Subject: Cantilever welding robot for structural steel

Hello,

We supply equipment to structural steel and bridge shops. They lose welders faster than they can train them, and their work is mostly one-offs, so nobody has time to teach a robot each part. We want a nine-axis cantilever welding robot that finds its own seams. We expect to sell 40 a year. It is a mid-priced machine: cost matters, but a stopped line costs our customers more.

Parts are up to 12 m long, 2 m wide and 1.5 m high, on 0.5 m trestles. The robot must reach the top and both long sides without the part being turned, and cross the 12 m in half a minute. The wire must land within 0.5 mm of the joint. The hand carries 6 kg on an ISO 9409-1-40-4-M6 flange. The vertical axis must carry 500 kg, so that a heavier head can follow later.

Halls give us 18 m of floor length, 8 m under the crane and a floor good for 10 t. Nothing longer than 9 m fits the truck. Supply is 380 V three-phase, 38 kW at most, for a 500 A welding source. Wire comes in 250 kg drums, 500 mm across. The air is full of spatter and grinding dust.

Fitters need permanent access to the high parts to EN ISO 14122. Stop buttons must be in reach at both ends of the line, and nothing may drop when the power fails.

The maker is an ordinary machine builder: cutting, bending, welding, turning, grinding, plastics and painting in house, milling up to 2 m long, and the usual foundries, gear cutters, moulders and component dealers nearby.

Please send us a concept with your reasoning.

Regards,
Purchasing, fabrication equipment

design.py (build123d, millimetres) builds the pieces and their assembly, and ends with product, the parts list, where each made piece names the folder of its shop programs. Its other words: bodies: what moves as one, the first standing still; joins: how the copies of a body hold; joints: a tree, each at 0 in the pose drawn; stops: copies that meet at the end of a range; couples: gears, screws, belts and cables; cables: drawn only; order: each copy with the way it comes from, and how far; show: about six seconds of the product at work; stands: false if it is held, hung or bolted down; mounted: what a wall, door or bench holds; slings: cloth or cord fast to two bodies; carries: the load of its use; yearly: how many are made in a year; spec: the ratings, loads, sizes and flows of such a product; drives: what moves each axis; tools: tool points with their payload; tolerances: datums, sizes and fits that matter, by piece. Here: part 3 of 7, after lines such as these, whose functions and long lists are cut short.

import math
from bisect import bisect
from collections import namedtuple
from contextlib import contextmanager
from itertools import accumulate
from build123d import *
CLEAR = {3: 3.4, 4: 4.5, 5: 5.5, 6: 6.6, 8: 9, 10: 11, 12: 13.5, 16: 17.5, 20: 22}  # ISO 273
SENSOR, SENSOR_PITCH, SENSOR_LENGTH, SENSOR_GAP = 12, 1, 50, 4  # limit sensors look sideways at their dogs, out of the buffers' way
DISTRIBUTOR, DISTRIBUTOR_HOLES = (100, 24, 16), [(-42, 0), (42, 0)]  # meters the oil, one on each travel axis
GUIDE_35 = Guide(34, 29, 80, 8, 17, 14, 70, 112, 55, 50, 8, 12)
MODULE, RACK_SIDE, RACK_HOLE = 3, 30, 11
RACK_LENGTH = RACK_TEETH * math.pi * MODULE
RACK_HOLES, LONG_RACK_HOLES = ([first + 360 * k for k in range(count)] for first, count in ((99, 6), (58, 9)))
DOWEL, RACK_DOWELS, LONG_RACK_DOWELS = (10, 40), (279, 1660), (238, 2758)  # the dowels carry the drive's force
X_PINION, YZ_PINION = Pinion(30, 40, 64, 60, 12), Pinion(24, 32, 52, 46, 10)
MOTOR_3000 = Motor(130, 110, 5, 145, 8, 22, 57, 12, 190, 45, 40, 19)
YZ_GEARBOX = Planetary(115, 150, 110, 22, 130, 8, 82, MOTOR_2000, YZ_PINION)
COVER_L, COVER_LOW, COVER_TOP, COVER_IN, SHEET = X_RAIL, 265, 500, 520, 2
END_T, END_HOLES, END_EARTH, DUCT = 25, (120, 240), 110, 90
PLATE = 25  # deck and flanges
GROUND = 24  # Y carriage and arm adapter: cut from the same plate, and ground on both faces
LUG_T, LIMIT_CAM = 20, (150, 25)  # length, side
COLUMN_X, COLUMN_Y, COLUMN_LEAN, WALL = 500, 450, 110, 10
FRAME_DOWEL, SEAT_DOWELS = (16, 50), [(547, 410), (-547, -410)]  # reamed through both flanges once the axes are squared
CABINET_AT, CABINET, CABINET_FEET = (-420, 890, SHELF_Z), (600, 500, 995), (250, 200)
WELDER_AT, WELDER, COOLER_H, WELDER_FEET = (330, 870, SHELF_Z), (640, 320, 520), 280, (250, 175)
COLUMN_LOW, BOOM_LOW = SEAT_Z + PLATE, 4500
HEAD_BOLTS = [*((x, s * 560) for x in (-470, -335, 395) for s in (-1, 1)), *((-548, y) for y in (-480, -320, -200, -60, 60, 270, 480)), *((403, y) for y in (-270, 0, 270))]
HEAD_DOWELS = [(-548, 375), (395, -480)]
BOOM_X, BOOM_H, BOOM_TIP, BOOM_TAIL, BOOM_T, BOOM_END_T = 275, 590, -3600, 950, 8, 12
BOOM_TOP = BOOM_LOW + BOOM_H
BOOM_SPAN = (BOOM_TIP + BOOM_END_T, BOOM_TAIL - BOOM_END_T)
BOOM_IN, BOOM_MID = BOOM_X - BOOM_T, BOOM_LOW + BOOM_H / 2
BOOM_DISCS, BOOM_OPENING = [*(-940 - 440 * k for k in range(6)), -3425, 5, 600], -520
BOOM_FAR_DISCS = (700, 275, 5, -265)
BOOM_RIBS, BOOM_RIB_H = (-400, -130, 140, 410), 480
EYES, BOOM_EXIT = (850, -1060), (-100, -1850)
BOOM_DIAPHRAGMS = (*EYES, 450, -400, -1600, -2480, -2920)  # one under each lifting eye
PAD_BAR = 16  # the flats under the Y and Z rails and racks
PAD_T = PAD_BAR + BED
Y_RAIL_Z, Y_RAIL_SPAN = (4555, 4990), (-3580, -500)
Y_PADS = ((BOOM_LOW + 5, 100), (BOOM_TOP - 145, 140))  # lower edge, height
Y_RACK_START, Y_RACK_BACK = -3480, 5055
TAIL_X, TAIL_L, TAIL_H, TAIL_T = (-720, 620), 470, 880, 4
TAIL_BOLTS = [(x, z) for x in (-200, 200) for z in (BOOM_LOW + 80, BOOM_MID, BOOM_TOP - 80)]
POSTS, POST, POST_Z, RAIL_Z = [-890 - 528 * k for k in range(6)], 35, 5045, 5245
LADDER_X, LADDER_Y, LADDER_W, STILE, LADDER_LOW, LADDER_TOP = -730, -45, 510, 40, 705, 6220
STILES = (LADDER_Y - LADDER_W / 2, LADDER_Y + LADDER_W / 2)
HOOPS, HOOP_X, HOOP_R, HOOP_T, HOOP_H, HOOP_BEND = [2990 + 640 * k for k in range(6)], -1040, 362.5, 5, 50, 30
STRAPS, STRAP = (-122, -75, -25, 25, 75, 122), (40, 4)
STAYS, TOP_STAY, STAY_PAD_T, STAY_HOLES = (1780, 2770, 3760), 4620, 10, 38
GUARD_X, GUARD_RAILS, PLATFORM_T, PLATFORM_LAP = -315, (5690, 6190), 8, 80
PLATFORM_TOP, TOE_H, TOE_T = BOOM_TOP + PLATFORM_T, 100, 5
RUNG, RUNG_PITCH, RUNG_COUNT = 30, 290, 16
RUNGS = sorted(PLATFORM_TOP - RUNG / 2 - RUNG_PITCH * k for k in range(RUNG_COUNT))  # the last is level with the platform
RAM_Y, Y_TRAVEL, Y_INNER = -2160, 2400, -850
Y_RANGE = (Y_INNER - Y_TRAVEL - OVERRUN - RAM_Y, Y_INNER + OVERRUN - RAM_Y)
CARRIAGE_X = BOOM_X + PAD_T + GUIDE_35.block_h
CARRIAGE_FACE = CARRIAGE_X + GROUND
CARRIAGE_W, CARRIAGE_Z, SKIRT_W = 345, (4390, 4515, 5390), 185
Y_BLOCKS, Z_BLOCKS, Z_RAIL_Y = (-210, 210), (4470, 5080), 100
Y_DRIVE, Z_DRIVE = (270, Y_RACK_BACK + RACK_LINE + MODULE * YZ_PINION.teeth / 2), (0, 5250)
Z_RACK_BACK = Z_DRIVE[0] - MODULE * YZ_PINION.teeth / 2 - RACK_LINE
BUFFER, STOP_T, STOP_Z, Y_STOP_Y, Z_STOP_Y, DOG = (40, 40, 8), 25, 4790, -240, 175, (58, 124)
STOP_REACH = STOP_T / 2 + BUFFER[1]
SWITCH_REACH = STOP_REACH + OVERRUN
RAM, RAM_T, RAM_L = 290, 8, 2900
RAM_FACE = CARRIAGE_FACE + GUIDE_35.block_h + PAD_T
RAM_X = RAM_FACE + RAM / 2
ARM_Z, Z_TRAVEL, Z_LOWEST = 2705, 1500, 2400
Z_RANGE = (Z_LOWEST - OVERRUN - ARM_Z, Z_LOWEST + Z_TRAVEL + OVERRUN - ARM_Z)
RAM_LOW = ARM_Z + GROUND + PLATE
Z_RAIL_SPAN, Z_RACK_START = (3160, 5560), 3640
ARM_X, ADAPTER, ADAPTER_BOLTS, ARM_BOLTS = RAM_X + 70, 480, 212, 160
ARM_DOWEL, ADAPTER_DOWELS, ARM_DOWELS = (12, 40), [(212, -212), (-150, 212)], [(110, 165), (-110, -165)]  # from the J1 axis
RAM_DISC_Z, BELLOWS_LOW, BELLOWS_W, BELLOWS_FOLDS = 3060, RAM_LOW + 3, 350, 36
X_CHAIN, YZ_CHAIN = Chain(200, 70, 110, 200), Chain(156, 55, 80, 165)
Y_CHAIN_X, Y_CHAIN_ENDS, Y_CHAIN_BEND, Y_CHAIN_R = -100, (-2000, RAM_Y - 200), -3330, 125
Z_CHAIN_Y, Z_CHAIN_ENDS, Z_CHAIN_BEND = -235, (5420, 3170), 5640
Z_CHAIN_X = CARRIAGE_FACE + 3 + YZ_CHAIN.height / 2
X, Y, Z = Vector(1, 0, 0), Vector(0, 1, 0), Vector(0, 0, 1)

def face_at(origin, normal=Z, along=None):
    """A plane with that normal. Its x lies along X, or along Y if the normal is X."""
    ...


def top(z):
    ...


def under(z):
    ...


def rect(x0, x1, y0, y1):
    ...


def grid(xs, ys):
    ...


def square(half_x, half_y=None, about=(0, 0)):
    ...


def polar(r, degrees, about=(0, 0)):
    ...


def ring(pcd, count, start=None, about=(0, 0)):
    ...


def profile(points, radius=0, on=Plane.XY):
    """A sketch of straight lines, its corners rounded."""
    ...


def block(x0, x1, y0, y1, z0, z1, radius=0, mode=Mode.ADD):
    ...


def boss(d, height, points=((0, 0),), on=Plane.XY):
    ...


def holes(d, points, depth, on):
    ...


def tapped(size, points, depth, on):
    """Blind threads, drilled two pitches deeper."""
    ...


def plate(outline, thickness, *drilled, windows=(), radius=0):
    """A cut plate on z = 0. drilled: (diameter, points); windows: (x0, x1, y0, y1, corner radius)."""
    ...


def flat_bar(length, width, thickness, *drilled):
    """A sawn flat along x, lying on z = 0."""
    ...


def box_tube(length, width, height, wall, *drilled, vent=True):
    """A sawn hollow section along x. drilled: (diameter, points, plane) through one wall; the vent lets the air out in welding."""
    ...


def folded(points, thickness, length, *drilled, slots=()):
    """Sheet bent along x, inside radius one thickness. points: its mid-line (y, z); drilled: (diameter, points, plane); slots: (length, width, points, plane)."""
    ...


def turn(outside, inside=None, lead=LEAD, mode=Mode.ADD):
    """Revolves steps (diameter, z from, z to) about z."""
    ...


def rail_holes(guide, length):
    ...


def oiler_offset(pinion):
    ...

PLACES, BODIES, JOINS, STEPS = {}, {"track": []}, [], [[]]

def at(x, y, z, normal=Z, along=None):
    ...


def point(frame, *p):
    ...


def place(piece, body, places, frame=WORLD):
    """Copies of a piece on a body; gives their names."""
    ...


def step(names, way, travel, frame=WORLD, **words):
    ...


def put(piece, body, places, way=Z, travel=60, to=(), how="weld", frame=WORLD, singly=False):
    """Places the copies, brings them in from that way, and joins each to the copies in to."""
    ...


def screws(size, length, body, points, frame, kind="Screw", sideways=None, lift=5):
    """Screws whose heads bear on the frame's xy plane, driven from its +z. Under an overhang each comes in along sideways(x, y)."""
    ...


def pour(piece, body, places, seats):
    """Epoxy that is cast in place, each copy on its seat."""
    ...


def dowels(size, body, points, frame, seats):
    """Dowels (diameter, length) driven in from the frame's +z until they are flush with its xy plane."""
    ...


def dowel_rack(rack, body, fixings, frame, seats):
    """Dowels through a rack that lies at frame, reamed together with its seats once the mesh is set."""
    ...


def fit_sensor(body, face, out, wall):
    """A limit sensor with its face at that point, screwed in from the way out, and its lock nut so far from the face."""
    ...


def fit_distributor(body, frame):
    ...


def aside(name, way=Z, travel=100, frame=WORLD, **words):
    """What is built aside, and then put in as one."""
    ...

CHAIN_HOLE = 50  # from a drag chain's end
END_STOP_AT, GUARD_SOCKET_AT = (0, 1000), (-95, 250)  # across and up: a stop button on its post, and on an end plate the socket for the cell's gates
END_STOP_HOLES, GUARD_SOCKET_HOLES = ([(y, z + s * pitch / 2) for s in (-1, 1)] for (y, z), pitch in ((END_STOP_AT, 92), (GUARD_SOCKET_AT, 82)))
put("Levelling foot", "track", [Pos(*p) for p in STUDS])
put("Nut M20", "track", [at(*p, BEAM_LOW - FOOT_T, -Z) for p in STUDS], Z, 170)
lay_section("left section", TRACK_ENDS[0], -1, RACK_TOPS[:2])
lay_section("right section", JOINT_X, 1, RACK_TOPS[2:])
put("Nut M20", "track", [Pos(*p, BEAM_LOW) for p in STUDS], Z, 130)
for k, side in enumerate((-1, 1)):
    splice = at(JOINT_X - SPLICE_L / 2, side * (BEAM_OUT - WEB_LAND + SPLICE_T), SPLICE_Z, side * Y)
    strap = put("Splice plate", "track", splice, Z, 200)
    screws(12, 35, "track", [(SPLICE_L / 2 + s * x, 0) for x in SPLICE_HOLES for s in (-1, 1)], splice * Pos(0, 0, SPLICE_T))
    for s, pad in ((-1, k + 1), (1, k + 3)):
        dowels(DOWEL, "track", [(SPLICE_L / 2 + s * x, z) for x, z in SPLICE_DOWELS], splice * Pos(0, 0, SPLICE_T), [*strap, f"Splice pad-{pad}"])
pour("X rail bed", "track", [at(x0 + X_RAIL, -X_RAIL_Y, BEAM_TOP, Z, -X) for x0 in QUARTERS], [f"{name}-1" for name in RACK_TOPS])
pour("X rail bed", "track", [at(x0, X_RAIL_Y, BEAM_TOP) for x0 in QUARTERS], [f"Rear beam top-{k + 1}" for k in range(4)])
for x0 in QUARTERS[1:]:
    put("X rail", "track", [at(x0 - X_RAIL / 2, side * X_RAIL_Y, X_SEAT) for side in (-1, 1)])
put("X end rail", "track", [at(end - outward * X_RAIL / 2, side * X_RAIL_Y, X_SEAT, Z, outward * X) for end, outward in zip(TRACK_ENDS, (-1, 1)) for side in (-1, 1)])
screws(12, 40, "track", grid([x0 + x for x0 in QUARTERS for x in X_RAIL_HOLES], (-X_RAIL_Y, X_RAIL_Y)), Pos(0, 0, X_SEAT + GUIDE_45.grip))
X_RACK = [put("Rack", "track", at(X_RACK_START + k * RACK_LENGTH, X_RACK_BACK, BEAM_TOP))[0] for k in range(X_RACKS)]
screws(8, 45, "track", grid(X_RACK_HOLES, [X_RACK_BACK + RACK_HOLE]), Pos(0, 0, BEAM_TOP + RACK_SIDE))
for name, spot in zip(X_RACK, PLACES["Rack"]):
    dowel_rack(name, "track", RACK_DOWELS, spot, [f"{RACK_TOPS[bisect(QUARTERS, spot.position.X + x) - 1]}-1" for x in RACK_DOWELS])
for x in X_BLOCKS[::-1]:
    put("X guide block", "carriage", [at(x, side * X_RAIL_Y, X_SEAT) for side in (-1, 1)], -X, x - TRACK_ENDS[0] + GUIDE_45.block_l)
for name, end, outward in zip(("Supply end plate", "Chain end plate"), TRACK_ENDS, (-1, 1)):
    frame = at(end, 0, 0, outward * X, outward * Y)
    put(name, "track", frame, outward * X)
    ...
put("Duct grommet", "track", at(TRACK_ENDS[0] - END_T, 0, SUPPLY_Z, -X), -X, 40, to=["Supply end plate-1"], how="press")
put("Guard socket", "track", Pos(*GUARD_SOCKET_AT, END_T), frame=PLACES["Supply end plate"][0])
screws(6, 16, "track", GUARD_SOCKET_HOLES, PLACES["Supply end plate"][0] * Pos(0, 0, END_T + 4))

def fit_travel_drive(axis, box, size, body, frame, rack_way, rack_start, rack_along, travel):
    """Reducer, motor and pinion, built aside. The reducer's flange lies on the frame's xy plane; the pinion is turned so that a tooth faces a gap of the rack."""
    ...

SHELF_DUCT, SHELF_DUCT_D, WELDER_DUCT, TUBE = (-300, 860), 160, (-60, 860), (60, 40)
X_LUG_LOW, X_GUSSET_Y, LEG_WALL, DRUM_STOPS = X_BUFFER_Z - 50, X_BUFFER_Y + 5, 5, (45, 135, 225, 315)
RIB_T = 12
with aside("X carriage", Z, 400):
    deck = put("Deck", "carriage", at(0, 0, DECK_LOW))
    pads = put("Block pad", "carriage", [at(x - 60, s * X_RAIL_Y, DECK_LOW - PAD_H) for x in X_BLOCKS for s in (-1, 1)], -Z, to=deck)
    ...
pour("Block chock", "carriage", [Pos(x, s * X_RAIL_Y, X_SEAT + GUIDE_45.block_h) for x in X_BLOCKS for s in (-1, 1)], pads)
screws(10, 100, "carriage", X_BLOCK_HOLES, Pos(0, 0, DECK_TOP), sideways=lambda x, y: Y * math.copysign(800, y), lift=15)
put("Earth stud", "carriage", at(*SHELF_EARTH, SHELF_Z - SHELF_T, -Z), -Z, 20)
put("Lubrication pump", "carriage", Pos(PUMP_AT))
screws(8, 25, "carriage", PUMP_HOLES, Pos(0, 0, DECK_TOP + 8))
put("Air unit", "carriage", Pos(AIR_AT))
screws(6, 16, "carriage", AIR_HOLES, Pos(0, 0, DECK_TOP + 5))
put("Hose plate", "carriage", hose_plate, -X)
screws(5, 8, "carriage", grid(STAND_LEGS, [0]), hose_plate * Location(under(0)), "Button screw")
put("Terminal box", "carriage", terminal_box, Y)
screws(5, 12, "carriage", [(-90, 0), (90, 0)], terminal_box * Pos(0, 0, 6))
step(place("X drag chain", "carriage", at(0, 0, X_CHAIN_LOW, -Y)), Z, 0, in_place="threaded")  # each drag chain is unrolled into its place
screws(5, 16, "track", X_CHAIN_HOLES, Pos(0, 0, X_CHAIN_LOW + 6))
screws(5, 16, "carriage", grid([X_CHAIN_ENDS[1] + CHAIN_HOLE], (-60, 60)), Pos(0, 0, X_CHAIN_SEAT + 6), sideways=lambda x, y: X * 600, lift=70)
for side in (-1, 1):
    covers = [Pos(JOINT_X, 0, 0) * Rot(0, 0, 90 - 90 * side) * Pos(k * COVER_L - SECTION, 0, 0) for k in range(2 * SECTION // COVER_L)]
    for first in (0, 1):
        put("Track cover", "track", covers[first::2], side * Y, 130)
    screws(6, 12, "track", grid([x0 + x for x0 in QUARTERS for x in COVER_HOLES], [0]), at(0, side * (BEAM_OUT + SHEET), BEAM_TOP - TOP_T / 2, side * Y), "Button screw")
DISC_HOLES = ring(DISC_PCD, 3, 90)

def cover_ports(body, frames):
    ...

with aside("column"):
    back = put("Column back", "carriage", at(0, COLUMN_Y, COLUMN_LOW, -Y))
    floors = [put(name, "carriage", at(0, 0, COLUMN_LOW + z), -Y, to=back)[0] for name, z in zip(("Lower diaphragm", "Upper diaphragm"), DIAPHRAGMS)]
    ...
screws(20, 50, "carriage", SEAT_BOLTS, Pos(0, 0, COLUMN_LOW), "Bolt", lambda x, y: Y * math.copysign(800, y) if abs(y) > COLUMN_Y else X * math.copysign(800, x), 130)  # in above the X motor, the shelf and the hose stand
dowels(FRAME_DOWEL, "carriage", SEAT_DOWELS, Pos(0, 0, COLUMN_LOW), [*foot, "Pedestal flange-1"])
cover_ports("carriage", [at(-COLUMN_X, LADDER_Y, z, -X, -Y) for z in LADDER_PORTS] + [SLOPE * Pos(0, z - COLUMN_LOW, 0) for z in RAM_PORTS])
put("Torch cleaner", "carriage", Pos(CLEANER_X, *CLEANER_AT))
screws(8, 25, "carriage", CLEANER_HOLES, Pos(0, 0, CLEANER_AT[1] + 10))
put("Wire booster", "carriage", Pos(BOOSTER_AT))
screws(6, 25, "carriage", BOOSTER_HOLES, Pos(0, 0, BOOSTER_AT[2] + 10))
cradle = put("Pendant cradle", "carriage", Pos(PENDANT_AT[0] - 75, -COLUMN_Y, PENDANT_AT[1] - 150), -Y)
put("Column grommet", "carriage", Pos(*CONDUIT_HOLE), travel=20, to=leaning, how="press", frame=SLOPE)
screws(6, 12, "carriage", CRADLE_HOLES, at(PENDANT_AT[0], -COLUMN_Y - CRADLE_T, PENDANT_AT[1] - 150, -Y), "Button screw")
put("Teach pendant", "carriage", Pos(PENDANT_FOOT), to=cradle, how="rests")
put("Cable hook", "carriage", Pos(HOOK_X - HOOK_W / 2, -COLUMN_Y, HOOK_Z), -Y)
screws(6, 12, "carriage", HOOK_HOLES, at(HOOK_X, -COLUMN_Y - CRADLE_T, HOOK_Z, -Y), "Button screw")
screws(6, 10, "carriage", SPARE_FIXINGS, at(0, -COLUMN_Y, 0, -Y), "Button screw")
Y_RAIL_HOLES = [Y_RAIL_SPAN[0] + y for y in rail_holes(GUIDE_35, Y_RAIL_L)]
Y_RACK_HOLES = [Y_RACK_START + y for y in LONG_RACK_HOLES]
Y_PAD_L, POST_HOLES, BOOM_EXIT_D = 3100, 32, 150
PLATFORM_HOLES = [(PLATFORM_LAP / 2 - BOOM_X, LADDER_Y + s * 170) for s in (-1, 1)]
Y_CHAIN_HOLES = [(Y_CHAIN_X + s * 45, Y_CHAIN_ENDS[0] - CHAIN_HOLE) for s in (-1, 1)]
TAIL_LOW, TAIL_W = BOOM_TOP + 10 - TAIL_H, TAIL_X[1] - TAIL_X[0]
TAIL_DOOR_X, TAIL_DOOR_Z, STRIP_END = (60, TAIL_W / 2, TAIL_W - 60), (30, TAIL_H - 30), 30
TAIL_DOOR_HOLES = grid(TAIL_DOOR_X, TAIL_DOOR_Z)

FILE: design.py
with aside("boom"):
    lid = put("Boom top", "carriage", at(0, 0, BOOM_TOP - BOOM_T))
    bulkheads = put("Boom diaphragm", "carriage", [at(0, y + BOOM_T / 2, BOOM_MID, -Y) for y in BOOM_DIAPHRAGMS], -Z, to=lid)
    near = put("Boom ladder side", "carriage", at(-BOOM_X, 0, BOOM_LOW, X), -X, to=lid + bulkheads)
    far = put("Boom rail side", "carriage", at(BOOM_IN, 0, BOOM_LOW, X), X, to=lid + bulkheads)
    bottom = put("Boom bottom", "carriage", at(0, 0, BOOM_LOW), -Z, to=near + far)
    for name, (low, height) in zip(("Lower Y pad", "Upper Y pad"), Y_PADS):
        put(name, "carriage", at(BOOM_X, BOOM_SPAN[0], low + height / 2, X), X, to=far)
    put("Boom tip plate", "carriage", at(0, BOOM_SPAN[0], BOOM_LOW, -Y), -Y, to=near + far + lid + bottom)
    put("Boom tail plate", "carriage", at(0, BOOM_TAIL, BOOM_LOW, -Y), Y, to=near + far + lid + bottom)
    base = put("Boom base plate", "carriage", at(0, 0, BOOM_LOW - PLATE), -Z, to=near + far + bottom)
    put("Long boom gusset", "carriage", [at(-BOOM_X, y - RIB_T / 2, BOOM_LOW, Y, -X) for y in BOOM_RIBS], -X, to=near + base)
    put("Short boom gusset", "carriage", [at(BOOM_X, y + RIB_T / 2, BOOM_LOW, -Y) for y in BOOM_RIBS], X, to=far + base)
    put("Lifting eye", "carriage", [at(90, y, BOOM_TOP, X) for y in EYES], to=lid)
    Y_DOGS = put("Stop dog", "carriage", [at(BOOM_X, y + Y_STOP_Y, STOP_Z, -Y) for y in (RAM_Y + Y_RANGE[0] - STOP_REACH, RAM_Y + Y_RANGE[1] + STOP_REACH + STOP_T)], X, to=far)
    pour("Y rail bed", "carriage", [at(BOOM_X + PAD_BAR, Y_RAIL_SPAN[1], z, X, -Y) for z in Y_RAIL_Z], ["Lower Y pad-1", "Upper Y pad-1"])
    put("Y rail", "carriage", [at(BOOM_X + PAD_T, Y_RAIL_SPAN[0], z, X) for z in Y_RAIL_Z], X)
    screws(8, 35, "carriage", grid(Y_RAIL_HOLES, Y_RAIL_Z), at(BOOM_X + PAD_T + GUIDE_35.grip, 0, 0, X))
    put("Long rack", "carriage", at(BOOM_X + PAD_BAR, Y_RACK_START, Y_RACK_BACK, X), X)
    screws(8, 45, "carriage", grid(Y_RACK_HOLES, [Y_RACK_BACK + RACK_HOLE]), at(BOOM_X + PAD_BAR + RACK_SIDE, 0, 0, X))
    dowel_rack("Long rack-1", "carriage", LONG_RACK_DOWELS, PLACES["Long rack"][0], ["Upper Y pad-1"] * 2)
    put("Boom grommet", "carriage", Pos(*BOOM_EXIT, BOOM_TOP), travel=20, to=lid, how="press")
    for y in Y_BLOCKS[::-1]:
        put("Y guide block", "slide", [at(BOOM_X + PAD_T, RAM_Y + y, z, X) for z in Y_RAIL_Z], -Y, RAM_Y + y - BOOM_TIP + GUIDE_35.block_l)
    with aside("tail box", Y):  # it goes on before the boom is hoisted, and brings the centre of gravity between the eyes
        shell = put("Tail box shell", "carriage", Pos(TAIL_X[0], BOOM_TAIL, TAIL_LOW))
        put("Door strip", "carriage", [at(TAIL_X[0] + STRIP_END, BOOM_TAIL + TAIL_L - TAIL_T, TAIL_LOW + z, -Y) for z in TAIL_DOOR_Z], -Y, 20, to=shell)
        for x, way in ((TAIL_X[0] - TAIL_T, -X), (TAIL_X[1], X)):
            put("Tail box end", "carriage", at(x, BOOM_TAIL, TAIL_LOW, X), way, to=shell)
    screws(12, 16, "carriage", [(x, -z) for x, z in TAIL_BOLTS], at(0, BOOM_TAIL + TAIL_T, 0, Y))
    door = at(TAIL_X[0], BOOM_TAIL + TAIL_L + SHEET, TAIL_LOW, -Y)
    put("Tail box door", "carriage", door, Y)
    screws(6, 12, "carriage", [(x, -z) for x, z in TAIL_DOOR_HOLES], door * Location(under(0)), "Button screw")
screws(20, 50, "carriage", HEAD_BOLTS, Pos(0, 0, BOOM_LOW), "Bolt")
dowels(FRAME_DOWEL, "carriage", HEAD_DOWELS, Pos(0, 0, BOOM_LOW), base + head)
cover_ports("carriage", [at(-BOOM_X, y, BOOM_MID, -X, -Y) for y in BOOM_DISCS] + [at(BOOM_X, y, BOOM_MID, X) for y in BOOM_FAR_DISCS])
with aside("boom rail", -X):
    rail = put("Boom rail", "carriage", at(-BOOM_X - PAD_T - POST / 2, POSTS[-1] - POST / 2, RAIL_Z, Z, Y))
    posts = put("Rail post", "carriage", [at(-BOOM_X - PAD_T - POST / 2, y, POST_Z - 20, -X, Z) for y in POSTS], -Z, to=rail)
    pads = put("Rail post pad", "carriage", [at(-BOOM_X, y - 45, POST_Z, -X) for y in POSTS], X)
    JOINS.extend([pad, post, "weld"] for pad, post in zip(pads, posts))
screws(8, 30, "carriage", [(y + s * POST_HOLES, 0) for y in POSTS for s in (-1, 1)], at(-BOOM_X - PAD_T, 0, POST_Z, -X))


# ================================================================ ladder, cage and platform
HOOP_TAIL_Y = (LADDER_W + STILE + HOOP_T) / 2
HOOP_TURN = math.degrees(math.asin((HOOP_TAIL_Y + HOOP_BEND) / (HOOP_R + HOOP_BEND)))
HOOP_KNEE = (HOOP_R + HOOP_BEND) * math.cos(math.radians(HOOP_TURN))
HOOP_TAIL = LADDER_X + STILE / 2 - 6 - HOOP_X - HOOP_KNEE
STILE_BACK, GUARD_L = LADDER_X + STILE / 2, GUARD_X - LADDER_X - STILE


def make_ladder_stile():
    return box_tube(LADDER_TOP - LADDER_LOW, STILE, STILE, 3, vent=False)


def make_rung():
    with BuildPart() as rung:
        with BuildSketch(Plane.YZ):
            Circle(RUNG / 2)
            Circle(RUNG / 2 - 3, mode=Mode.SUBTRACT)
        extrude(amount=LADDER_W - STILE)
        holes(3.5, [((LADDER_W - STILE) / 2, 0)], 5, under(-RUNG / 2))
    return rung.part


def make_cage_hoop():
    with BuildPart() as hoop:
        with BuildLine() as path:
            knee = (HOOP_KNEE, HOOP_TAIL_Y)
            Line((HOOP_KNEE + HOOP_TAIL, HOOP_TAIL_Y), knee)
            TangentArc(knee, polar(HOOP_R, HOOP_TURN), tangent=(-1, 0))
            ThreePointArc(polar(HOOP_R, HOOP_TURN), (-HOOP_R, 0), polar(HOOP_R, -HOOP_TURN))
            TangentArc((HOOP_KNEE, -HOOP_TAIL_Y), polar(HOOP_R, -HOOP_TURN), tangent=(-1, 0))
            Line((HOOP_KNEE, -HOOP_TAIL_Y), (HOOP_KNEE + HOOP_TAIL, -HOOP_TAIL_Y))
        with BuildSketch(face_at((HOOP_KNEE + HOOP_TAIL, HOOP_TAIL_Y, 0), X)):
            Rectangle(HOOP_T, HOOP_H)
        sweep(path=path.wire())
    return hoop.part


def make_cage_strap():
    return flat_bar(HOOPS[-1] - HOOPS[0] + HOOP_H, *STRAP)


def make_ladder_stay():
    return box_tube(-COLUMN_X - STAY_PAD_T - STILE_BACK, 30, 30, 2.5)


def make_long_ladder_stay():
    return box_tube(-BOOM_X - STAY_PAD_T - STILE_BACK, 30, 30, 2.5)


def make_stay_pad():
    return flat_bar(106, 50, STAY_PAD_T, (CLEAR[8], [(53 + s * STAY_HOLES, 0) for s in (-1, 1)]))


def make_platform():
    return plate(rect(STILE_BACK, PLATFORM_LAP - BOOM_X, STILES[0] - 28, STILES[1] + 28), PLATFORM_T, (CLEAR[8], PLATFORM_HOLES))


def make_guard_post():
    return box_tube(LADDER_TOP - PLATFORM_TOP, STILE, STILE, 3, vent=False)


def make_guard_rail():
    return box_tube(GUARD_L, 30, 30, 2.5)


def make_ladder_gate():
    """It stands shut against the stiles' landing side. Its spring hinge lets it swing toward the landing only; a tab stops it on the other stile."""
    low, high, reach = GUARD_RAILS[0] - 15 - PLATFORM_TOP, GUARD_RAILS[1] + 15 - PLATFORM_TOP, LADDER_W / 2 - 30
    with BuildPart() as gate:
        for z in (low, high - 25):
            block(5, 30, -reach, reach, z, z + 25)
        for y in (-reach, reach - 25):
            block(5, 30, y, y + 25, low, high)
        block(0, 5, -reach - 45, 20 - reach, low + 150, high - 100)
        block(0, 5, reach - 20, reach + 35, low + 200, low + 260)
    return gate.part


def make_toe_plate():
    return flat_bar(GUARD_L, TOE_H, TOE_T)


with aside("ladder", path=[[-30, 0, 0], [0, 0, 400], [-300, 0, 0]]):  # it is hoisted in over the X motor and lowered behind it
    stiles = put("Ladder stile", "carriage", at(LADDER_X, STILES[0], LADDER_LOW, -X, Z))
    rungs = put("Rung", "carriage", [at(LADDER_X, STILES[0] + STILE / 2, z, Z, Y) for z in RUNGS], Y, to=stiles)
    stiles += put("Ladder stile", "carriage", at(LADDER_X, STILES[1], LADDER_LOW, -X, Z), Y, to=rungs)
    hoops = put("Cage hoop", "carriage", [Pos(HOOP_X, LADDER_Y, z) for z in HOOPS], -X, to=stiles)
    strap_r = math.sqrt((HOOP_R - HOOP_T / 2) ** 2 - (STRAP[0] / 2) ** 2)
    for angle in STRAPS:
        inward = Vector(*polar(1, angle))
        put("Cage strap", "carriage", at(*polar(-strap_r, angle, (HOOP_X, LADDER_Y)), HOOPS[0] - HOOP_H / 2, inward, Z), inward, to=hoops)
    platform = put("Platform", "carriage", Pos(0, 0, BOOM_TOP), X, to=stiles)
    put("Ladder gate", "carriage", Pos(STILE_BACK, LADDER_Y, PLATFORM_TOP), X, to=stiles[:1])  # before the guard rails, which stand closer than it is wide
    for stile, y in zip(stiles, STILES):
        stays = put("Ladder stay", "carriage", [Pos(STILE_BACK, y, z) for z in STAYS], X, to=[stile]) + put("Long ladder stay", "carriage", Pos(STILE_BACK, y, TOP_STAY), X, to=[stile])
        pads = put("Stay pad", "carriage", [at(-COLUMN_X if z in STAYS else -BOOM_X, y - 53, z, -X) for z in (*STAYS, TOP_STAY)], X)
        JOINS.extend([pad, stay, "weld"] for pad, stay in zip(pads, stays))
        rails = put("Guard rail", "carriage", [Pos(STILE_BACK, y, z) for z in GUARD_RAILS], X, to=[stile])
        toe = put("Toe plate", "carriage", at(STILE_BACK, y + TOE_T / 2, PLATFORM_TOP + TOE_H / 2, -Y), X, to=[stile, *platform])
        put("Guard post", "carriage", at(GUARD_X, y, PLATFORM_TOP, -X, Z), X, to=rails + toe + platform)
screws(8, 20, "carriage", [(y + s * STAY_HOLES, -z) for y in STILES for z in STAYS for s in (-1, 1)], at(-COLUMN_X - STAY_PAD_T, 0, 0, -X),
       sideways=lambda x, y: X * math.copysign(800, x - LADDER_Y) if abs(x - LADDER_Y) > LADDER_W / 2 else Vector(0, 250, 1000))  # the inner ones come in between the rungs
screws(8, 20, "carriage", [(y + s * STAY_HOLES, 0) for y in STILES for s in (-1, 1)], at(-BOOM_X - STAY_PAD_T, 0, TOP_STAY, -X))
screws(8, 16, "carriage", PLATFORM_HOLES, Pos(0, 0, PLATFORM_TOP))


# ================================================================ Y carriage and ram
Y_BLOCK_HOLES = [p for spot in grid(Y_BLOCKS, Y_RAIL_Z) for p in square(GUIDE_35.holes / 2, about=spot)]
Z_BLOCK_HOLES = [p for spot in grid((-Z_RAIL_Y, Z_RAIL_Y), Z_BLOCKS) for p in square(GUIDE_35.holes / 2, about=spot)]
Z_RAIL_L = Z_RAIL_SPAN[1] - Z_RAIL_SPAN[0]
Z_RAIL_HOLES = [Z_RAIL_SPAN[0] + z for z in rail_holes(GUIDE_35, Z_RAIL_L)]
Z_RACK_HOLES = [Z_RACK_START + z for z in RACK_HOLES]
GUIDE_T, GUIDE_HALF, SUPPORT_Z, TRAY_Z = 3, 87, (5260, 6160), (3070, 5600)
SUPPORT_HOLES = square(50, 35, (Z_CHAIN_Y, 5325))
SUPPORT_LINE = [(-GUIDE_HALF, 30), (-GUIDE_HALF, GUIDE_T / 2), (GUIDE_HALF, GUIDE_T / 2), (GUIDE_HALF, 30)]
TRAY_X, TRAY_FIX = Z_CHAIN_X + 2 * YZ_CHAIN.radius + YZ_CHAIN.height / 2 + GUIDE_T, 66
TRAY_LINE = [(-GUIDE_HALF, 42), (-GUIDE_HALF, GUIDE_T / 2), (-Z_CHAIN_Y - RAM / 2 - GUIDE_T / 2, GUIDE_T / 2), (-Z_CHAIN_Y - RAM / 2 - GUIDE_T / 2, TRAY_FIX + 10)]
TRAY_HOLES = [TRAY_Z[0] + 215 + 700 * k for k in range(4)]
JUNCTION, JUNCTION_AT = (290, 175, 290), (245, 5435)  # depth, width, height; its centre on the plate
JUNCTION_HOLES, JUNCTION_LID = square(60, 25, (JUNCTION_AT[0], 5345)), square(76, 133)
CHAIN_ARM_TOP = BOOM_TOP + 2 * Y_CHAIN_R
BELLOWS_X, BELLOWS_TOP_HOLES = CARRIAGE_X + 15, grid((-60, 60), [CARRIAGE_Z[0] + 25])
BELLOWS_FOOT_HOLES = grid([BELLOWS_X - 13], (-110, 110))
Y_SENSORS, Z_SENSORS = grid((Y_STOP_Y - SWITCH_REACH, Y_STOP_Y + SWITCH_REACH), [STOP_Z + 42]), grid([RAM_FACE + 85], (STOP_Z - SWITCH_REACH, STOP_Z + SWITCH_REACH))
Z_BUFFER_X, Z_WEB_Y = RAM_FACE + 40, RAM / 2 + DOG[0] + 9
SLIDE_DUCT, SLIDE_EARTH, LID_EARTH = (-190, 5200), (110, 5355), (0, 95)
Y_DISTRIBUTOR_Z, Z_DISTRIBUTOR_Z, OIL_HOLE_Z = 4660, 4780, 4720
YZ_OILERS = [(y, z + oiler_offset(YZ_PINION)) for y, z in (Y_DRIVE, Z_DRIVE)]
JUNCTION_ENTRY, JUNCTION_ENTRY_D = 120, 130  # from the box's back
JUNCTION_PORTS = {"trunk": (0, 24, 32), "arm": (0, -22, 30), "Y power": (-34, 0, 12), "Y encoder": (-36, -22, 7), "Z power": (-34, 22, 12), "Z encoder": (-26, 42, 7),
                  **{f"sensor {k}": (30, 12 * k - 36, 4) for k in range(4)}, "earth": (46, -14, 6), "wide camera": (34, 22, 8), "seam camera": (24, 42, 7)}  # down, out, diameter
RAM_LUG_Z, RAM_LUG_T, RAM_HOLDER_Y = 5260, 16, -150
Z_CHAIN_HOLES = [grid([z + CHAIN_HOLE], (-45, 45)) for z in Z_CHAIN_ENDS]
DRIP_X, DRIP_Y, DRIP_H = (245, 700), 265, 95
DRIP_HOLES = [(RAM_FACE + 10, -185), (RAM_FACE + 10, 185), (DRIP_X[1] - 40, -180)]
RIM_LINE = [(DRIP_X[1], 1.5 - DRIP_Y), (DRIP_X[0] + 1.5, 1.5 - DRIP_Y), (DRIP_X[0] + 1.5, DRIP_Y - 1.5), (RAM_FACE + 40, DRIP_Y - 1.5)]
GUARD_LINE = [(ARM_X + ADAPTER / 2 - 30, -222), (330, -222), (330, 90)]
CAMERA_AT = (ARM_X, ADAPTER / 2 + 12)
CAMERA_HOLES = [(CAMERA_AT[0] + s * 70, ADAPTER / 2 - 18) for s in (-1, 1)]
ADAPTER_HOLES = [*square(ADAPTER_BOLTS, 110, (ARM_X, 0)), *square(110, ADAPTER_BOLTS, (ARM_X, 0))]


def make_y_carriage_plate():
    low, waist, high = CARRIAGE_Z
    half = [(SKIRT_W, low), (SKIRT_W, waist), (CARRIAGE_W, waist), (CARRIAGE_W, high)]
    drives = (Y_DRIVE, Z_DRIVE)
    return plate([*half, *((-y, z) for y, z in half[::-1])], GROUND, (CLEAR[8], Y_BLOCK_HOLES + Z_BLOCK_HOLES + [p for spot in drives for p in ring(YZ_GEARBOX.pcd, 4, about=spot)]),
                 (YZ_GEARBOX.pilot + 1, drives), (8, [*SUPPORT_HOLES, *JUNCTION_HOLES, *YZ_OILERS, SLIDE_EARTH]), (6, BELLOWS_TOP_HOLES + [(y, z) for y, _ in DISTRIBUTOR_HOLES for z in (Y_DISTRIBUTOR_Z, Z_DISTRIBUTOR_Z)]),
                 (SENSOR, Y_SENSORS), (DUCT, [SLIDE_DUCT]), (18, [(0, OIL_HOLE_Z)]), radius=15)


def make_y_stop_lug():
    return plate(rect(BOOM_X + 10, CARRIAGE_X, -65, 65), STOP_T, (BUFFER[2], [(BOOM_X + 38, 0)]))


def make_z_stop_lug():
    return plate(rect(CARRIAGE_FACE, Z_BUFFER_X + 40, Z_STOP_Y - 22, Z_WEB_Y), STOP_T, (BUFFER[2], [(Z_BUFFER_X, Z_STOP_Y)]))


def make_z_stop_web():
    return plate(rect(CARRIAGE_FACE, RAM_FACE + 110, STOP_Z - 100, STOP_Z + 100), LUG_T, (SENSOR, Z_SENSORS))


def make_y_chain_arm():
    return box_tube(CARRIAGE_X - Y_CHAIN_X + 90, 100, 50, LEG_WALL, (5, [(90 + s * 45, 0) for s in (-1, 1)], top(25)), vent=False)


def make_z_chain_support():
    up = lambda z: z - SUPPORT_Z[0]
    return folded(SUPPORT_LINE, GUIDE_T, up(SUPPORT_Z[1]), (CLEAR[8], [(up(z), y - Z_CHAIN_Y) for y, z in SUPPORT_HOLES], top(GUIDE_T)), (CLEAR[5], [(up(z), y) for z, y in Z_CHAIN_HOLES[0]], top(GUIDE_T)),
                  slots=[(110, 24, [(up(5585 + 86 * k), 0) for k in range(5)], top(GUIDE_T))])


def make_z_chain_tray():
    up = lambda z: z - TRAY_Z[0]
    return folded(TRAY_LINE, GUIDE_T, up(TRAY_Z[1]), (CLEAR[5], [(up(z), y) for z, y in Z_CHAIN_HOLES[1]], top(GUIDE_T)), (18, [(90 + 80 * k, 25) for k in range(30)], face_at((0, -GUIDE_HALF - GUIDE_T / 2, 0), -Y)),
                  slots=[(110, 24, [(300 + 200 * k, 0) for k in range(11)], top(GUIDE_T)), (12, CLEAR[6], [(TRAY_FIX, -up(z)) for z in TRAY_HOLES], face_at((0, TRAY_LINE[-1][0] - GUIDE_T / 2, 0), -Y, Z))])


def make_junction_box_lid():
    return plate(rect(-JUNCTION[1] / 2, JUNCTION[1] / 2, -JUNCTION[2] / 2, JUNCTION[2] / 2), SHEET, (CLEAR[6], JUNCTION_LID), (CLEAR[8], [LID_EARTH]), radius=8)


def make_junction_box():
    """Its back lies on z = 0, and y points down."""
    with BuildPart() as box:
        depth, w, h = JUNCTION[0], JUNCTION[1] / 2, JUNCTION[2] / 2
        block(-w, w, -h, h, 0, depth, 8)
        block(2 - w, w - 2, 2 - h, h - 2, 3, depth - 10, 6, Mode.SUBTRACT)
        block(18 - w, w - 18, 20 - h, h - 20, 3, depth, 6, Mode.SUBTRACT)
        block(-20, 30, -45, 45, 3, 170)  # terminals
        holes(6, JUNCTION_LID, 10, top(depth))
        holes(CLEAR[8], [(y - JUNCTION_AT[0], JUNCTION_AT[1] - z) for y, z in JUNCTION_HOLES], 3, top(3))
        holes(JUNCTION_ENTRY_D, [(0, -JUNCTION_ENTRY)], 4, face_at((-w, 0, 0), -X))
    return box.part


def make_ram_tube():
    """Along x; +z is the rail side and -y the chain's. The hole under the cover is drilled, not a hand hole."""
    chain_side = face_at((0, -RAM / 2, 0), -Y)
    return box_tube(RAM_L, RAM, RAM, RAM_T, (24, [(RAM_DISC_Z - RAM_LOW, 0)], chain_side), (6, [(RAM_DISC_Z - RAM_LOW + v, u) for u, v in DISC_HOLES], chain_side),
                    (6, [(z - RAM_LOW, RAM_X - TRAY_X + TRAY_FIX) for z in TRAY_HOLES], chain_side), vent=False)


def make_z_rail_pad():
    return flat_bar(Z_RAIL_L, 60, PAD_BAR, (8, [(z - Z_RAIL_SPAN[0], 0) for z in Z_RAIL_HOLES]))


def make_z_rack_pad():
    return flat_bar(round(RACK_LENGTH), 20, PAD_BAR, (8, grid(RACK_HOLES, [0])), (DOWEL[0], grid(RACK_DOWELS, [0])))


def make_ram_cap():
    return plate(rect(-RAM / 2, RAM / 2, -RAM / 2, RAM / 2), WALL, radius=1.5 * RAM_T)


def make_ram_lug():
    return plate([(-55, 0), (55, 0), (55, 6), (14, 46), (-14, 46), (-55, 6)], RAM_LUG_T, (18, [(0, 23)]))


def from_j1(points):
    return [(ARM_X + x, y) for x, y in points]


def make_ram_foot():
    half = ADAPTER / 2
    with BuildPart() as foot:
        add(plate(rect(ARM_X - half, ARM_X + half, -half, half), PLATE, (16, ADAPTER_HOLES), (ARM_DOWEL[0], from_j1(ADAPTER_DOWELS)), (6, DRIP_HOLES + CAMERA_HOLES), (200, [(RAM_X, 0)]), radius=15))
        tapped(8, [(RAM_HOLDER_Y, PLATE / 2)], 15, face_at((ARM_X + half, 0, 0), X))
    return foot.part


def make_arm_adapter():
    half = ADAPTER / 2
    return plate(rect(ARM_X - half, ARM_X + half, -half, half), GROUND, (CLEAR[16], ADAPTER_HOLES), (16, square(ARM_BOLTS, about=(ARM_X, 0))), (ARM_DOWEL[0], from_j1(ADAPTER_DOWELS + [p[::-1] for p in ARM_DOWELS])), radius=15)


def make_drip_tray_floor():
    inner = RAM_FACE - 10
    outline = [(DRIP_X[0], -DRIP_Y), (DRIP_X[1], -DRIP_Y), (DRIP_X[1], -RAM / 2 - 10), (inner, -RAM / 2 - 10), (inner, RAM / 2 + 10), (RAM_FACE + 40, RAM / 2 + 10), (RAM_FACE + 40, DRIP_Y), (DRIP_X[0], DRIP_Y)]
    return plate(outline, GUIDE_T, (CLEAR[6], DRIP_HOLES), (CLEAR[5], BELLOWS_FOOT_HOLES))


def make_drip_tray_rim():
    return folded(RIM_LINE, GUIDE_T, DRIP_H)


def make_hose_guard():
    return folded(GUARD_LINE, GUIDE_T, 150, (34, grid([110], (400, 600)), top(GUARD_LINE[0][1] + GUIDE_T / 2)),
                  (34, grid([110], (-160, -60, 40)), face_at((0, GUARD_LINE[1][0] - GUIDE_T / 2, 0), -Y)))


def make_bellows():
    """A folded channel over the Z rails, with a fixing tab at each end."""
    height, fold, cloth = CARRIAGE_Z[0] - BELLOWS_LOW, 20, 2

    def channel(z, inset):
        x, w = BELLOWS_X + inset, BELLOWS_W / 2 - inset
        half = [(RAM_FACE + 5, w - cloth), (x + cloth, w - cloth)], [(x, w), (RAM_FACE + 5, w)]
        points = [*half[0], *((a, -b) for a, b in half[0][::-1]), *((a, -b) for a, b in half[1][::-1]), *half[1]]
        return Wire.make_polygon([(*p, z) for p in points], close=True)

    with BuildPart() as bellows:
        add(Solid.make_loft([channel(height * k / (2 * BELLOWS_FOLDS), fold * (k % 2)) for k in range(2 * BELLOWS_FOLDS + 1)], ruled=True))
        block(BELLOWS_X - 24, BELLOWS_X + 4, -140, 140, 0, 3)
        block(CARRIAGE_X - 3, BELLOWS_X + 4, -140, 140, height - 3, height)
        block(CARRIAGE_X - 3, CARRIAGE_X, -140, 140, height - 3, height + 40)
        holes(CLEAR[5], BELLOWS_FOOT_HOLES, 3, top(3))
        holes(CLEAR[6], [(y, z - BELLOWS_LOW) for y, z in BELLOWS_TOP_HOLES], 3, face_at((CARRIAGE_X, 0, 0), X))
    return bellows.part


def make_wide_camera():
    with BuildPart() as camera:
        block(-125, 125, -45, 45, 0, 60, 10)
        holes(40, [(-70, -18), (70, -18), (0, -18)], 3, under(0))
        holes(CLEAR[6], [(x - CAMERA_AT[0], y - CAMERA_AT[1]) for x, y in CAMERA_HOLES], 60, top(60))
    return camera.part

def y_chain_run():
    low, high = YZ_CHAIN.height / 2, YZ_CHAIN.height / 2 + 2 * Y_CHAIN_R
    return YZ_CHAIN, [(-Y_CHAIN_ENDS[0], low), (-Y_CHAIN_BEND, low), (-Y_CHAIN_ENDS[1], high)], Y_CHAIN_R


def z_chain_run():
    return YZ_CHAIN, [(Z_CHAIN_ENDS[0], Z_CHAIN_X), (Z_CHAIN_BEND, Z_CHAIN_X), (Z_CHAIN_ENDS[1], Z_CHAIN_X + 2 * YZ_CHAIN.radius)], YZ_CHAIN.radius


SLIDE = Pos(0, RAM_Y, 0)
PLATE_FRAME = SLIDE * at(CARRIAGE_X, 0, 0, X)
with aside("Y carriage and ram", X, 500):
    tube = put("Ram tube", "ram", SLIDE * at(RAM_X, 0, RAM_LOW, -X, Z))
    pads = put("Z rail pad", "ram", [SLIDE * at(RAM_FACE, s * Z_RAIL_Y, Z_RAIL_SPAN[0], -X, Z) for s in (1, -1)], -X, to=tube)
    put("Z rack pad", "ram", SLIDE * at(RAM_FACE, Z_RACK_BACK + RACK_HOLE, Z_RACK_START, -X, Z), -X, to=tube)
    put("Ram cap", "ram", SLIDE * Pos(RAM_X, 0, RAM_LOW + RAM_L), to=tube)
    put("Ram foot", "ram", SLIDE * Pos(0, 0, RAM_LOW - PLATE), -Z, to=tube)
    put("Ram lug", "ram", SLIDE * at(RAM_X + RAM_LUG_T / 2, RAM / 2, RAM_LUG_Z, -X, Z), Y, to=tube)
    Z_DOGS = put("Stop dog", "ram", [SLIDE * at(RAM_FACE + 14 + DOG[1] / 2, RAM / 2, z, Z, Y) for z in (STOP_Z + STOP_REACH - Z_RANGE[0], STOP_Z - STOP_REACH - Z_RANGE[1] - STOP_T)], Y, to=tube)
    pour("Z rail bed", "ram", [SLIDE * at(RAM_FACE - PAD_BAR, s * Z_RAIL_Y, z, -X, s * Z) for s, z in zip((1, -1), Z_RAIL_SPAN)], pads)
    put("Z rail", "ram", [SLIDE * at(RAM_FACE - PAD_T, s * Z_RAIL_Y, Z_RAIL_SPAN[0], -X, Z) for s in (-1, 1)], -X)
    screws(8, 35, "ram", grid(Z_RAIL_HOLES, (-Z_RAIL_Y, Z_RAIL_Y)), SLIDE * at(RAM_FACE - PAD_T - GUIDE_35.grip, 0, 0, -X, Z))
    Z_RACK = put("Rack", "ram", SLIDE * at(RAM_FACE - PAD_BAR, Z_RACK_BACK, Z_RACK_START, -X, Z), -X)
    screws(8, 45, "ram", grid(Z_RACK_HOLES, [Z_RACK_BACK + RACK_HOLE]), SLIDE * at(RAM_FACE - PAD_BAR - RACK_SIDE, 0, 0, -X, Z))
    dowel_rack(Z_RACK[0], "ram", RACK_DOWELS, PLACES["Rack"][-1], ["Z rack pad-1"] * 2)
    for z in Z_BLOCKS:
        put("Z guide block", "slide", [SLIDE * at(RAM_FACE - PAD_T, s * Z_RAIL_Y, z, -X, Z) for s in (-1, 1)], Z, RAM_LOW + RAM_L + 100 - z)
    with aside("Y carriage", -X, 250):
        carriage = put("Y carriage plate", "slide", PLATE_FRAME)
        put("Y stop lug", "slide", SLIDE * at(0, Y_STOP_Y + STOP_T / 2, STOP_Z, -Y), -X, to=carriage)
        web = put("Z stop web", "slide", SLIDE * at(0, Z_WEB_Y + LUG_T, 0, -Y), X, to=carriage)
        put("Z stop lug", "slide", SLIDE * Pos(0, 0, STOP_Z - STOP_T / 2), X, to=carriage + web)
        put("Y chain arm", "slide", Pos(Y_CHAIN_X - 90, Y_CHAIN_ENDS[1] - CHAIN_HOLE, CHAIN_ARM_TOP - 25), -X, to=carriage)
        put("Duct grommet", "slide", SLIDE * at(CARRIAGE_X, *SLIDE_DUCT, -X), -X, 40, to=carriage, how="press")
        put("Earth stud", "slide", SLIDE * at(CARRIAGE_X, *SLIDE_EARTH, -X), -X, 20)
        for s, y_sensor, z_sensor in zip((-1, 1), Y_SENSORS, Z_SENSORS):
            put("Buffer", "slide", SLIDE * at(BOOM_X + 38, Y_STOP_Y + s * STOP_T / 2, STOP_Z, s * Y), s * Y, 15)
            put("Buffer", "slide", SLIDE * at(Z_BUFFER_X, Z_STOP_Y, STOP_Z + s * STOP_T / 2, s * Z), s * Z, 15)
            x, y = BOOM_X + DOG[0] + SENSOR_GAP, RAM / 2 + DOG[0] + SENSOR_GAP
            fit_sensor("slide", point(SLIDE, x, *y_sensor), X, CARRIAGE_FACE - x)
            fit_sensor("slide", point(SLIDE, z_sensor[0], y, z_sensor[1]), Y, Z_WEB_Y + LUG_T - y)
        Y_FRAME, Z_FRAME = SLIDE * at(CARRIAGE_FACE, *Y_DRIVE, -X, -Y), SLIDE * at(CARRIAGE_X, *Z_DRIVE, X)
        fit_travel_drive("Y", YZ_GEARBOX, "2 kW", "slide", Y_FRAME, -Z, Y_RACK_START, Y, 110)
        screws(8, 40, "slide", ring(YZ_GEARBOX.pcd, 4), Y_FRAME * Pos(0, 0, GROUND))
        fit_travel_drive("Z", YZ_GEARBOX._replace(motor=MOTOR_3000), "3 kW", "slide", Z_FRAME, -Y, Z_RACK_START, Z, 110)
        screws(8, 40, "slide", ring(YZ_GEARBOX.pcd, 4), Z_FRAME * Pos(0, 0, GROUND))
        for x, way, oiler, z in zip((CARRIAGE_X, CARRIAGE_FACE), (-X, X), YZ_OILERS, (Y_DISTRIBUTOR_Z, Z_DISTRIBUTOR_Z)):
            put("Felt oiler", "slide", SLIDE * at(x, *oiler, way), way, 50)
            fit_distributor("slide", SLIDE * at(x, 0, z, way))
    screws(8, 35, "slide", [(y, -z) for y, z in Z_BLOCK_HOLES], PLATE_FRAME * Location(under(0)))
screws(8, 35, "slide", Y_BLOCK_HOLES, PLATE_FRAME * Pos(0, 0, GROUND))
junction = SLIDE * at(CARRIAGE_X, *JUNCTION_AT, -X)
box = put("Junction box", "slide", junction, -X)
put("Junction box entry seal", "slide", at(-JUNCTION[1] / 2, 0, JUNCTION_ENTRY, -X), -X, 15, box, "press", junction)
screws(8, 20, "slide", [(y - JUNCTION_AT[0], JUNCTION_AT[1] - z) for y, z in JUNCTION_HOLES], junction * Pos(0, 0, 3))
with aside("junction box lid", -X, 40):
    lid = junction * Pos(0, 0, JUNCTION[0])
    put("Junction box lid", "slide", lid)
    put("Earth stud", "slide", at(*LID_EARTH, 0, -Z), -Z, 20, frame=lid)
    put("Earth nut", "slide", Pos(*LID_EARTH, SHEET), Z, 20, frame=lid)
screws(6, 10, "slide", JUNCTION_LID, junction * Pos(0, 0, JUNCTION[0] + SHEET), "Button screw")
for name, body, x, low, way, spots in (("Z chain support", "slide", CARRIAGE_FACE, SUPPORT_Z[0], X, Z_CHAIN_HOLES[0]), ("Z chain tray", "ram", TRAY_X, TRAY_Z[0], -X, Z_CHAIN_HOLES[1])):
    with aside(f"{name} with its nuts", -Y, 200):
        guide = put(name, body, SLIDE * at(x, Z_CHAIN_Y, low, way, Z))
        put("Weld nut M5", body, [SLIDE * at(x, Z_CHAIN_Y + y, z, -way) for z, y in spots], -way, 20, to=guide)
screws(8, 20, "slide", SUPPORT_HOLES, PLATE_FRAME * Pos(0, 0, GROUND + GUIDE_T))
screws(6, 10, "ram", grid([TRAY_X - TRAY_FIX], TRAY_HOLES), SLIDE * at(0, -RAM / 2 - GUIDE_T, 0, -Y), "Button screw")
cover_ports("ram", [SLIDE * at(RAM_X, -RAM / 2, RAM_DISC_Z, -Y)])
step(place("Y drag chain", "carriage", at(Y_CHAIN_X, 0, BOOM_TOP, -X, -Y)), Z, 0, in_place="threaded")
screws(5, 12, "carriage", Y_CHAIN_HOLES, Pos(0, 0, BOOM_TOP + 6))
screws(5, 12, "slide", [(x, Y_CHAIN_ENDS[1] - CHAIN_HOLE) for x, _ in Y_CHAIN_HOLES], Pos(0, 0, CHAIN_ARM_TOP + 6))
step(place("Z drag chain", "ram", SLIDE * at(0, Z_CHAIN_Y, 0, Y, Z)), Z, 0, in_place="threaded")
screws(5, 16, "slide", [(Z_CHAIN_Y + y, z) for z, y in Z_CHAIN_HOLES[0]], PLATE_FRAME * Pos(0, 0, GROUND + GUIDE_T + 6))
screws(5, 16, "ram", [(z, Z_CHAIN_Y + y) for z, y in Z_CHAIN_HOLES[1]], SLIDE * at(TRAY_X - GUIDE_T - 6, 0, 0, -X, Z))
with aside("drip tray", -X, 700):
    floor = put("Drip tray floor", "ram", SLIDE * Pos(0, 0, RAM_LOW))
    put("Weld nut M5", "ram", [SLIDE * at(*p, RAM_LOW, -Z) for p in BELLOWS_FOOT_HOLES], -Z, 20, to=floor)
    put("Hose guard", "ram", SLIDE * at(0, 0, BELLOWS_LOW, Y, Z), to=floor)
    put("Drip tray rim", "ram", SLIDE * at(0, 0, BELLOWS_LOW, Y, Z), to=floor)
screws(6, 16, "ram", DRIP_HOLES, SLIDE * Pos(0, 0, BELLOWS_LOW))
step(place("Bellows", "slide", SLIDE * Pos(0, 0, BELLOWS_LOW)), Z, 0, in_place="opened")
screws(5, 12, "ram", BELLOWS_FOOT_HOLES, SLIDE * Pos(0, 0, BELLOWS_LOW + 3))
screws(6, 16, "slide", [(y, -z) for y, z in BELLOWS_TOP_HOLES], PLATE_FRAME * Location(under(-3)))
put("Wide camera", "ram", SLIDE * Pos(*CAMERA_AT, RAM_LOW), Y)
screws(6, 75, "ram", CAMERA_HOLES, SLIDE * Pos(0, 0, RAM_LOW + 60))
RAM_HOLDER = SLIDE * at(ARM_X + ADAPTER / 2, RAM_HOLDER_Y, RAM_LOW - PLATE / 2, X, -Z)
put("Hose holder", "ram", RAM_HOLDER, X, 20)
put("Arm adapter", "ram", SLIDE * Pos(0, 0, ARM_Z), -Z)
screws(16, 45, "ram", ADAPTER_HOLES, SLIDE * Location(under(ARM_Z)))
dowels(ARM_DOWEL, "ram", [(x, -y) for x, y in from_j1(ADAPTER_DOWELS)], SLIDE * Location(under(ARM_Z)), ["Arm adapter-1", "Ram foot-1"])


# ================================================================ cabinet, welder and wire drum
Unit = namedtuple("Unit", "width height depth")
TRAVEL_AMP, ARM_AMP, CONTROLLER, SUPPLY, RELAY = Unit(110, 250, 220), Unit(60, 170, 180), Unit(200, 140, 120), Unit(85, 125, 125), Unit(45, 100, 115)
SWITCH, SWITCH_AT, BREAKER, BREAKER_ROW = Unit(80, 100, 100), (210, 790), Unit(54, 90, 75), [(58 * k - 232, 130) for k in range(9)]
PANEL = [("Travel servo drive", TRAVEL_AMP, [(x, 790) for x in (-190, -50, 90)]), ("Main switch", SWITCH, [SWITCH_AT]), ("Arm servo drive", ARM_AMP, [(-210 + 80 * k, 530) for k in range(6)]),
         ("Motion controller", CONTROLLER, [(-150, 310)]), ("Power supply", SUPPLY, [(30, 310)]), ("Main contactor", SUPPLY, [(135, 310)]), ("Safety relay", RELAY, [(220, 310)]),
         ("Encoder battery", BREAKER, BREAKER_ROW[:1]), ("Circuit protector", BREAKER, BREAKER_ROW[1:2]), ("Breaker 4 A", BREAKER, BREAKER_ROW[2:3]), ("Breaker 40 A", BREAKER, BREAKER_ROW[3:4]),
         ("Pump starter", BREAKER, BREAKER_ROW[4:5]), ("Breaker 32 A", BREAKER, BREAKER_ROW[5:6]), ("Breaker 16 A", BREAKER, BREAKER_ROW[6:])]
PANEL_Y, OPENING = 8 - CABINET[1] / 2, (-260, 260, 30, CABINET[2] - 30)
PANEL_HOLES = [(x, -z - s * (unit.height / 2 + 9)) for _, unit, spots in PANEL for x, z in spots for s in (-1, 1)]
DOOR, DOOR_T, DOOR_GAP, GASKET = (-276, 296, 12, CABINET[2] - 12), 3, 4, (10, 6)  # the gasket: width, free thickness
DOOR_FIXINGS, DOOR_STOP_AT = (-150, 150 - CABINET[2]), (-120, -700)
HINGE_HOLES, DOOR_SCREWS = [(-290, z + s * 22) for z in DOOR_FIXINGS for s in (-1, 1)], grid([281], DOOR_FIXINGS)
DOOR_STOP_HOLES = [(DOOR_STOP_AT[0] + y - END_STOP_AT[0], DOOR_STOP_AT[1] + z - END_STOP_AT[1]) for y, z in END_STOP_HOLES]
TOWER_AT, RESISTOR_AT = (-215, 130), (30, -90)
FAN_FACE, OUTLET_FACE, FAN_HOLES = face_at((-CABINET[0] / 2, -20, 160), -X), face_at((CABINET[0] / 2, 120, 860), X), square(68)
RESISTOR_HOLES = [(RESISTOR_AT[0] + s * 172, RESISTOR_AT[1]) for s in (-1, 1)]
CABINET_PORTS = {"trunk": (0, 0, 32), "mains": (42, 0, 26), "welder": (-42, -22, 18), "X power": (-42, 22, 18), "X encoder": (-16, 32, 8), "earth": (40, -32, 8), "welder control": (-18, -36, 8),
                 "pump": (-38, 50, 10), "pendant": (14, 38, 10), "guards": (38, 34, 10), "sensor 0": (-8, 58, 5), "sensor 1": (10, 60, 5), "cleaner": (12, -40, 8)}  # x, y, diameter


def make_cabinet():
    """Open toward +y, with a mounting panel on its back wall."""
    with BuildPart() as cabinet:
        w, d, h = CABINET[0] / 2, CABINET[1] / 2, CABINET[2]
        block(-w, w, -d, d, 0, h, 6)
        block(2 - w, w - 2, PANEL_Y, d - 8, 4, h - 8, 0, Mode.SUBTRACT)
        block(*OPENING[:2], 0, d, *OPENING[2:], 0, Mode.SUBTRACT)
        holes(CLEAR[10], square(*CABINET_FEET), 4, top(4))
        holes(SHELF_DUCT_D, [(SHELF_DUCT[0] - CABINET_AT[0], SHELF_DUCT[1] - CABINET_AT[1])], 4, top(4))
        holes(5, PANEL_HOLES, 7, face_at((0, PANEL_Y, 0), Y))
        holes(6, HINGE_HOLES + DOOR_SCREWS, 8, face_at((0, d, 0), Y))
        holes(12, [TOWER_AT], 8, top(h))
        holes(6, RESISTOR_HOLES, 8, top(h))
        for face in (FAN_FACE, OUTLET_FACE):
            extrude(profile(rect(-78, 78, -78, 78), on=face), -6)
            extrude(profile(rect(-62.5, 62.5, -62.5, 62.5), on=face), -6, mode=Mode.SUBTRACT)
            holes(4, FAN_HOLES, 6, face)
    return cabinet.part


def make_filter(depth):
    """The fan blows in through its mat, low down, and keeps the cabinet over the hall's pressure; the air leaves by a second mat, high in the opposite wall."""
    with BuildPart() as fan:
        block(-75, 75, -75, 75, 0, 4, 5)
        block(-61, 61, -61, 61, -depth, 14, 4)
        for y in range(-48, 49, 16):
            block(-52, 52, y - 4, y + 4, 6, 14, mode=Mode.SUBTRACT)
        holes(CLEAR[4], FAN_HOLES, 4, top(4))
    return fan.part


def make_cabinet_door():
    """Its inside lies on z = 0, and y points down. Two hinges on one side, two closing screws on the other; it stands shut."""
    with BuildPart() as door:
        block(*DOOR[:2], -DOOR[3], -DOOR[2], 0, DOOR_T, 6)
        for y in DOOR_FIXINGS:
            block(DOOR[0] - 20, DOOR[0] - 3, y - 35, y + 35, -DOOR_GAP, DOOR_T - DOOR_GAP)
            boss(2 * DOOR_GAP, 70, on=face_at((DOOR[0] - 3, y - 35, 0.5), Y))
        boss(14, DOOR_GAP, DOOR_SCREWS + DOOR_STOP_HOLES, top(-DOOR_GAP))
        x, y = SWITCH_AT[0], -SWITCH_AT[1]
        boss(64, 22, [(x, y)], top(DOOR_T))
        block(x - 8, x + 8, y - 40, y + 40, DOOR_T + 22, 45, 4)
        holes(8.2, [(x, y)], 16, top(16))
        holes(CLEAR[6], HINGE_HOLES + DOOR_SCREWS, DOOR_T + DOOR_GAP, top(DOOR_T))
        holes(6, DOOR_STOP_HOLES, DOOR_T + DOOR_GAP, top(DOOR_T))
    return door.part


def make_door_gasket():
    """Drawn free: the shut door squeezes it by a third."""
    (x0, x1, z0, z1), (width, free) = OPENING, GASKET
    with BuildPart() as gasket:
        for grow, mode in ((width + 2, Mode.ADD), (2, Mode.SUBTRACT)):
            block(x0 - grow, x1 + grow, -z1 - grow, grow - z0, -free, 0, grow + 2, mode)
    return gasket.part


def make_panel_unit(unit):
    with BuildPart() as box:
        w, h = unit.width / 2, unit.height / 2
        block(-w, w, -h - 18, h + 18, 0, 3, 3)
        block(-w, w, -h, h, 3, unit.depth, 3)
        block(-w / 2, w / 2, 0.2 * h, 0.85 * h, unit.depth, unit.depth + 14)
        holes(CLEAR[5], [(0, -h - 9), (0, h + 9)], 3, top(3))
    return box.part


def make_main_switch():
    """Its shaft reaches into the handle, so the door opens only at off, and carries nothing over 24 V."""
    with BuildPart() as switch:
        add(make_panel_unit(SWITCH))
        boss(8, CABINET[1] / 2 - PANEL_Y + DOOR_GAP + 14)
    return switch.part


def make_signal_tower():
    with BuildPart() as tower:
        turn([(12, -14, 0), (64, 0, 14), (22, 14, 130), (52, 130, 170), *((d, 170 + 54 * k + a, 170 + 54 * k + b) for k in range(3) for d, a, b in ((48, 0, 3), (52, 3, 54)))], lead=0)
    return tower.part


def make_resistor_box():
    with BuildPart() as box:
        block(-185, 185, -60, 60, 0, 3, 5)
        block(-158, 158, -110, 110, 0, 125, 8)
        holes(CLEAR[6], [(-172, 0), (172, 0)], 3, top(3))
    return box.part


def welding_unit(height, rails, fixing):
    with BuildPart() as unit:
        l, w = WELDER[0] / 2, WELDER[1] / 2
        for x in (-WELDER_FEET[0], WELDER_FEET[0]):
            block(x - 22, x + 22, -rails, rails, 0, 10, 5)
        extrude(profile(rect(-w + 22 * (fixing < w), w - 22 * (fixing < w), 10, height), 14, Plane.YZ), l, both=True)
        for k in range(5):
            block(l - 4, l, -100, 100, 60 + 30 * k, 74 + 30 * k, 0, Mode.SUBTRACT)
        holes(CLEAR[8], square(WELDER_FEET[0], fixing), 10, top(10))
    return unit.part


def make_cooler():
    with BuildPart() as cooler:
        add(welding_unit(COOLER_H, WELDER_FEET[1] + 14, WELDER_FEET[1]))
        holes(8, square(WELDER_FEET[0], 146), 14, top(COOLER_H))
    return cooler.part


def make_welder():
    with BuildPart() as welder:
        add(welding_unit(WELDER[2], 158, 146))
        for x in (-240, 200):
            extrude(profile(rect(-100, 100, WELDER[2] - 10, WELDER[2] + 60), 20, Plane.YZ.offset(x)), 40, dir=X)
            extrude(profile(rect(-70, 70, WELDER[2] + 4, WELDER[2] + 36), 10, Plane.YZ.offset(x)), 40, dir=X, mode=Mode.SUBTRACT)
        boss(36, 20, [(-70, 260), (70, 260)], face_at((WELDER[0] / 2, 0, 0), X))
    return welder.part
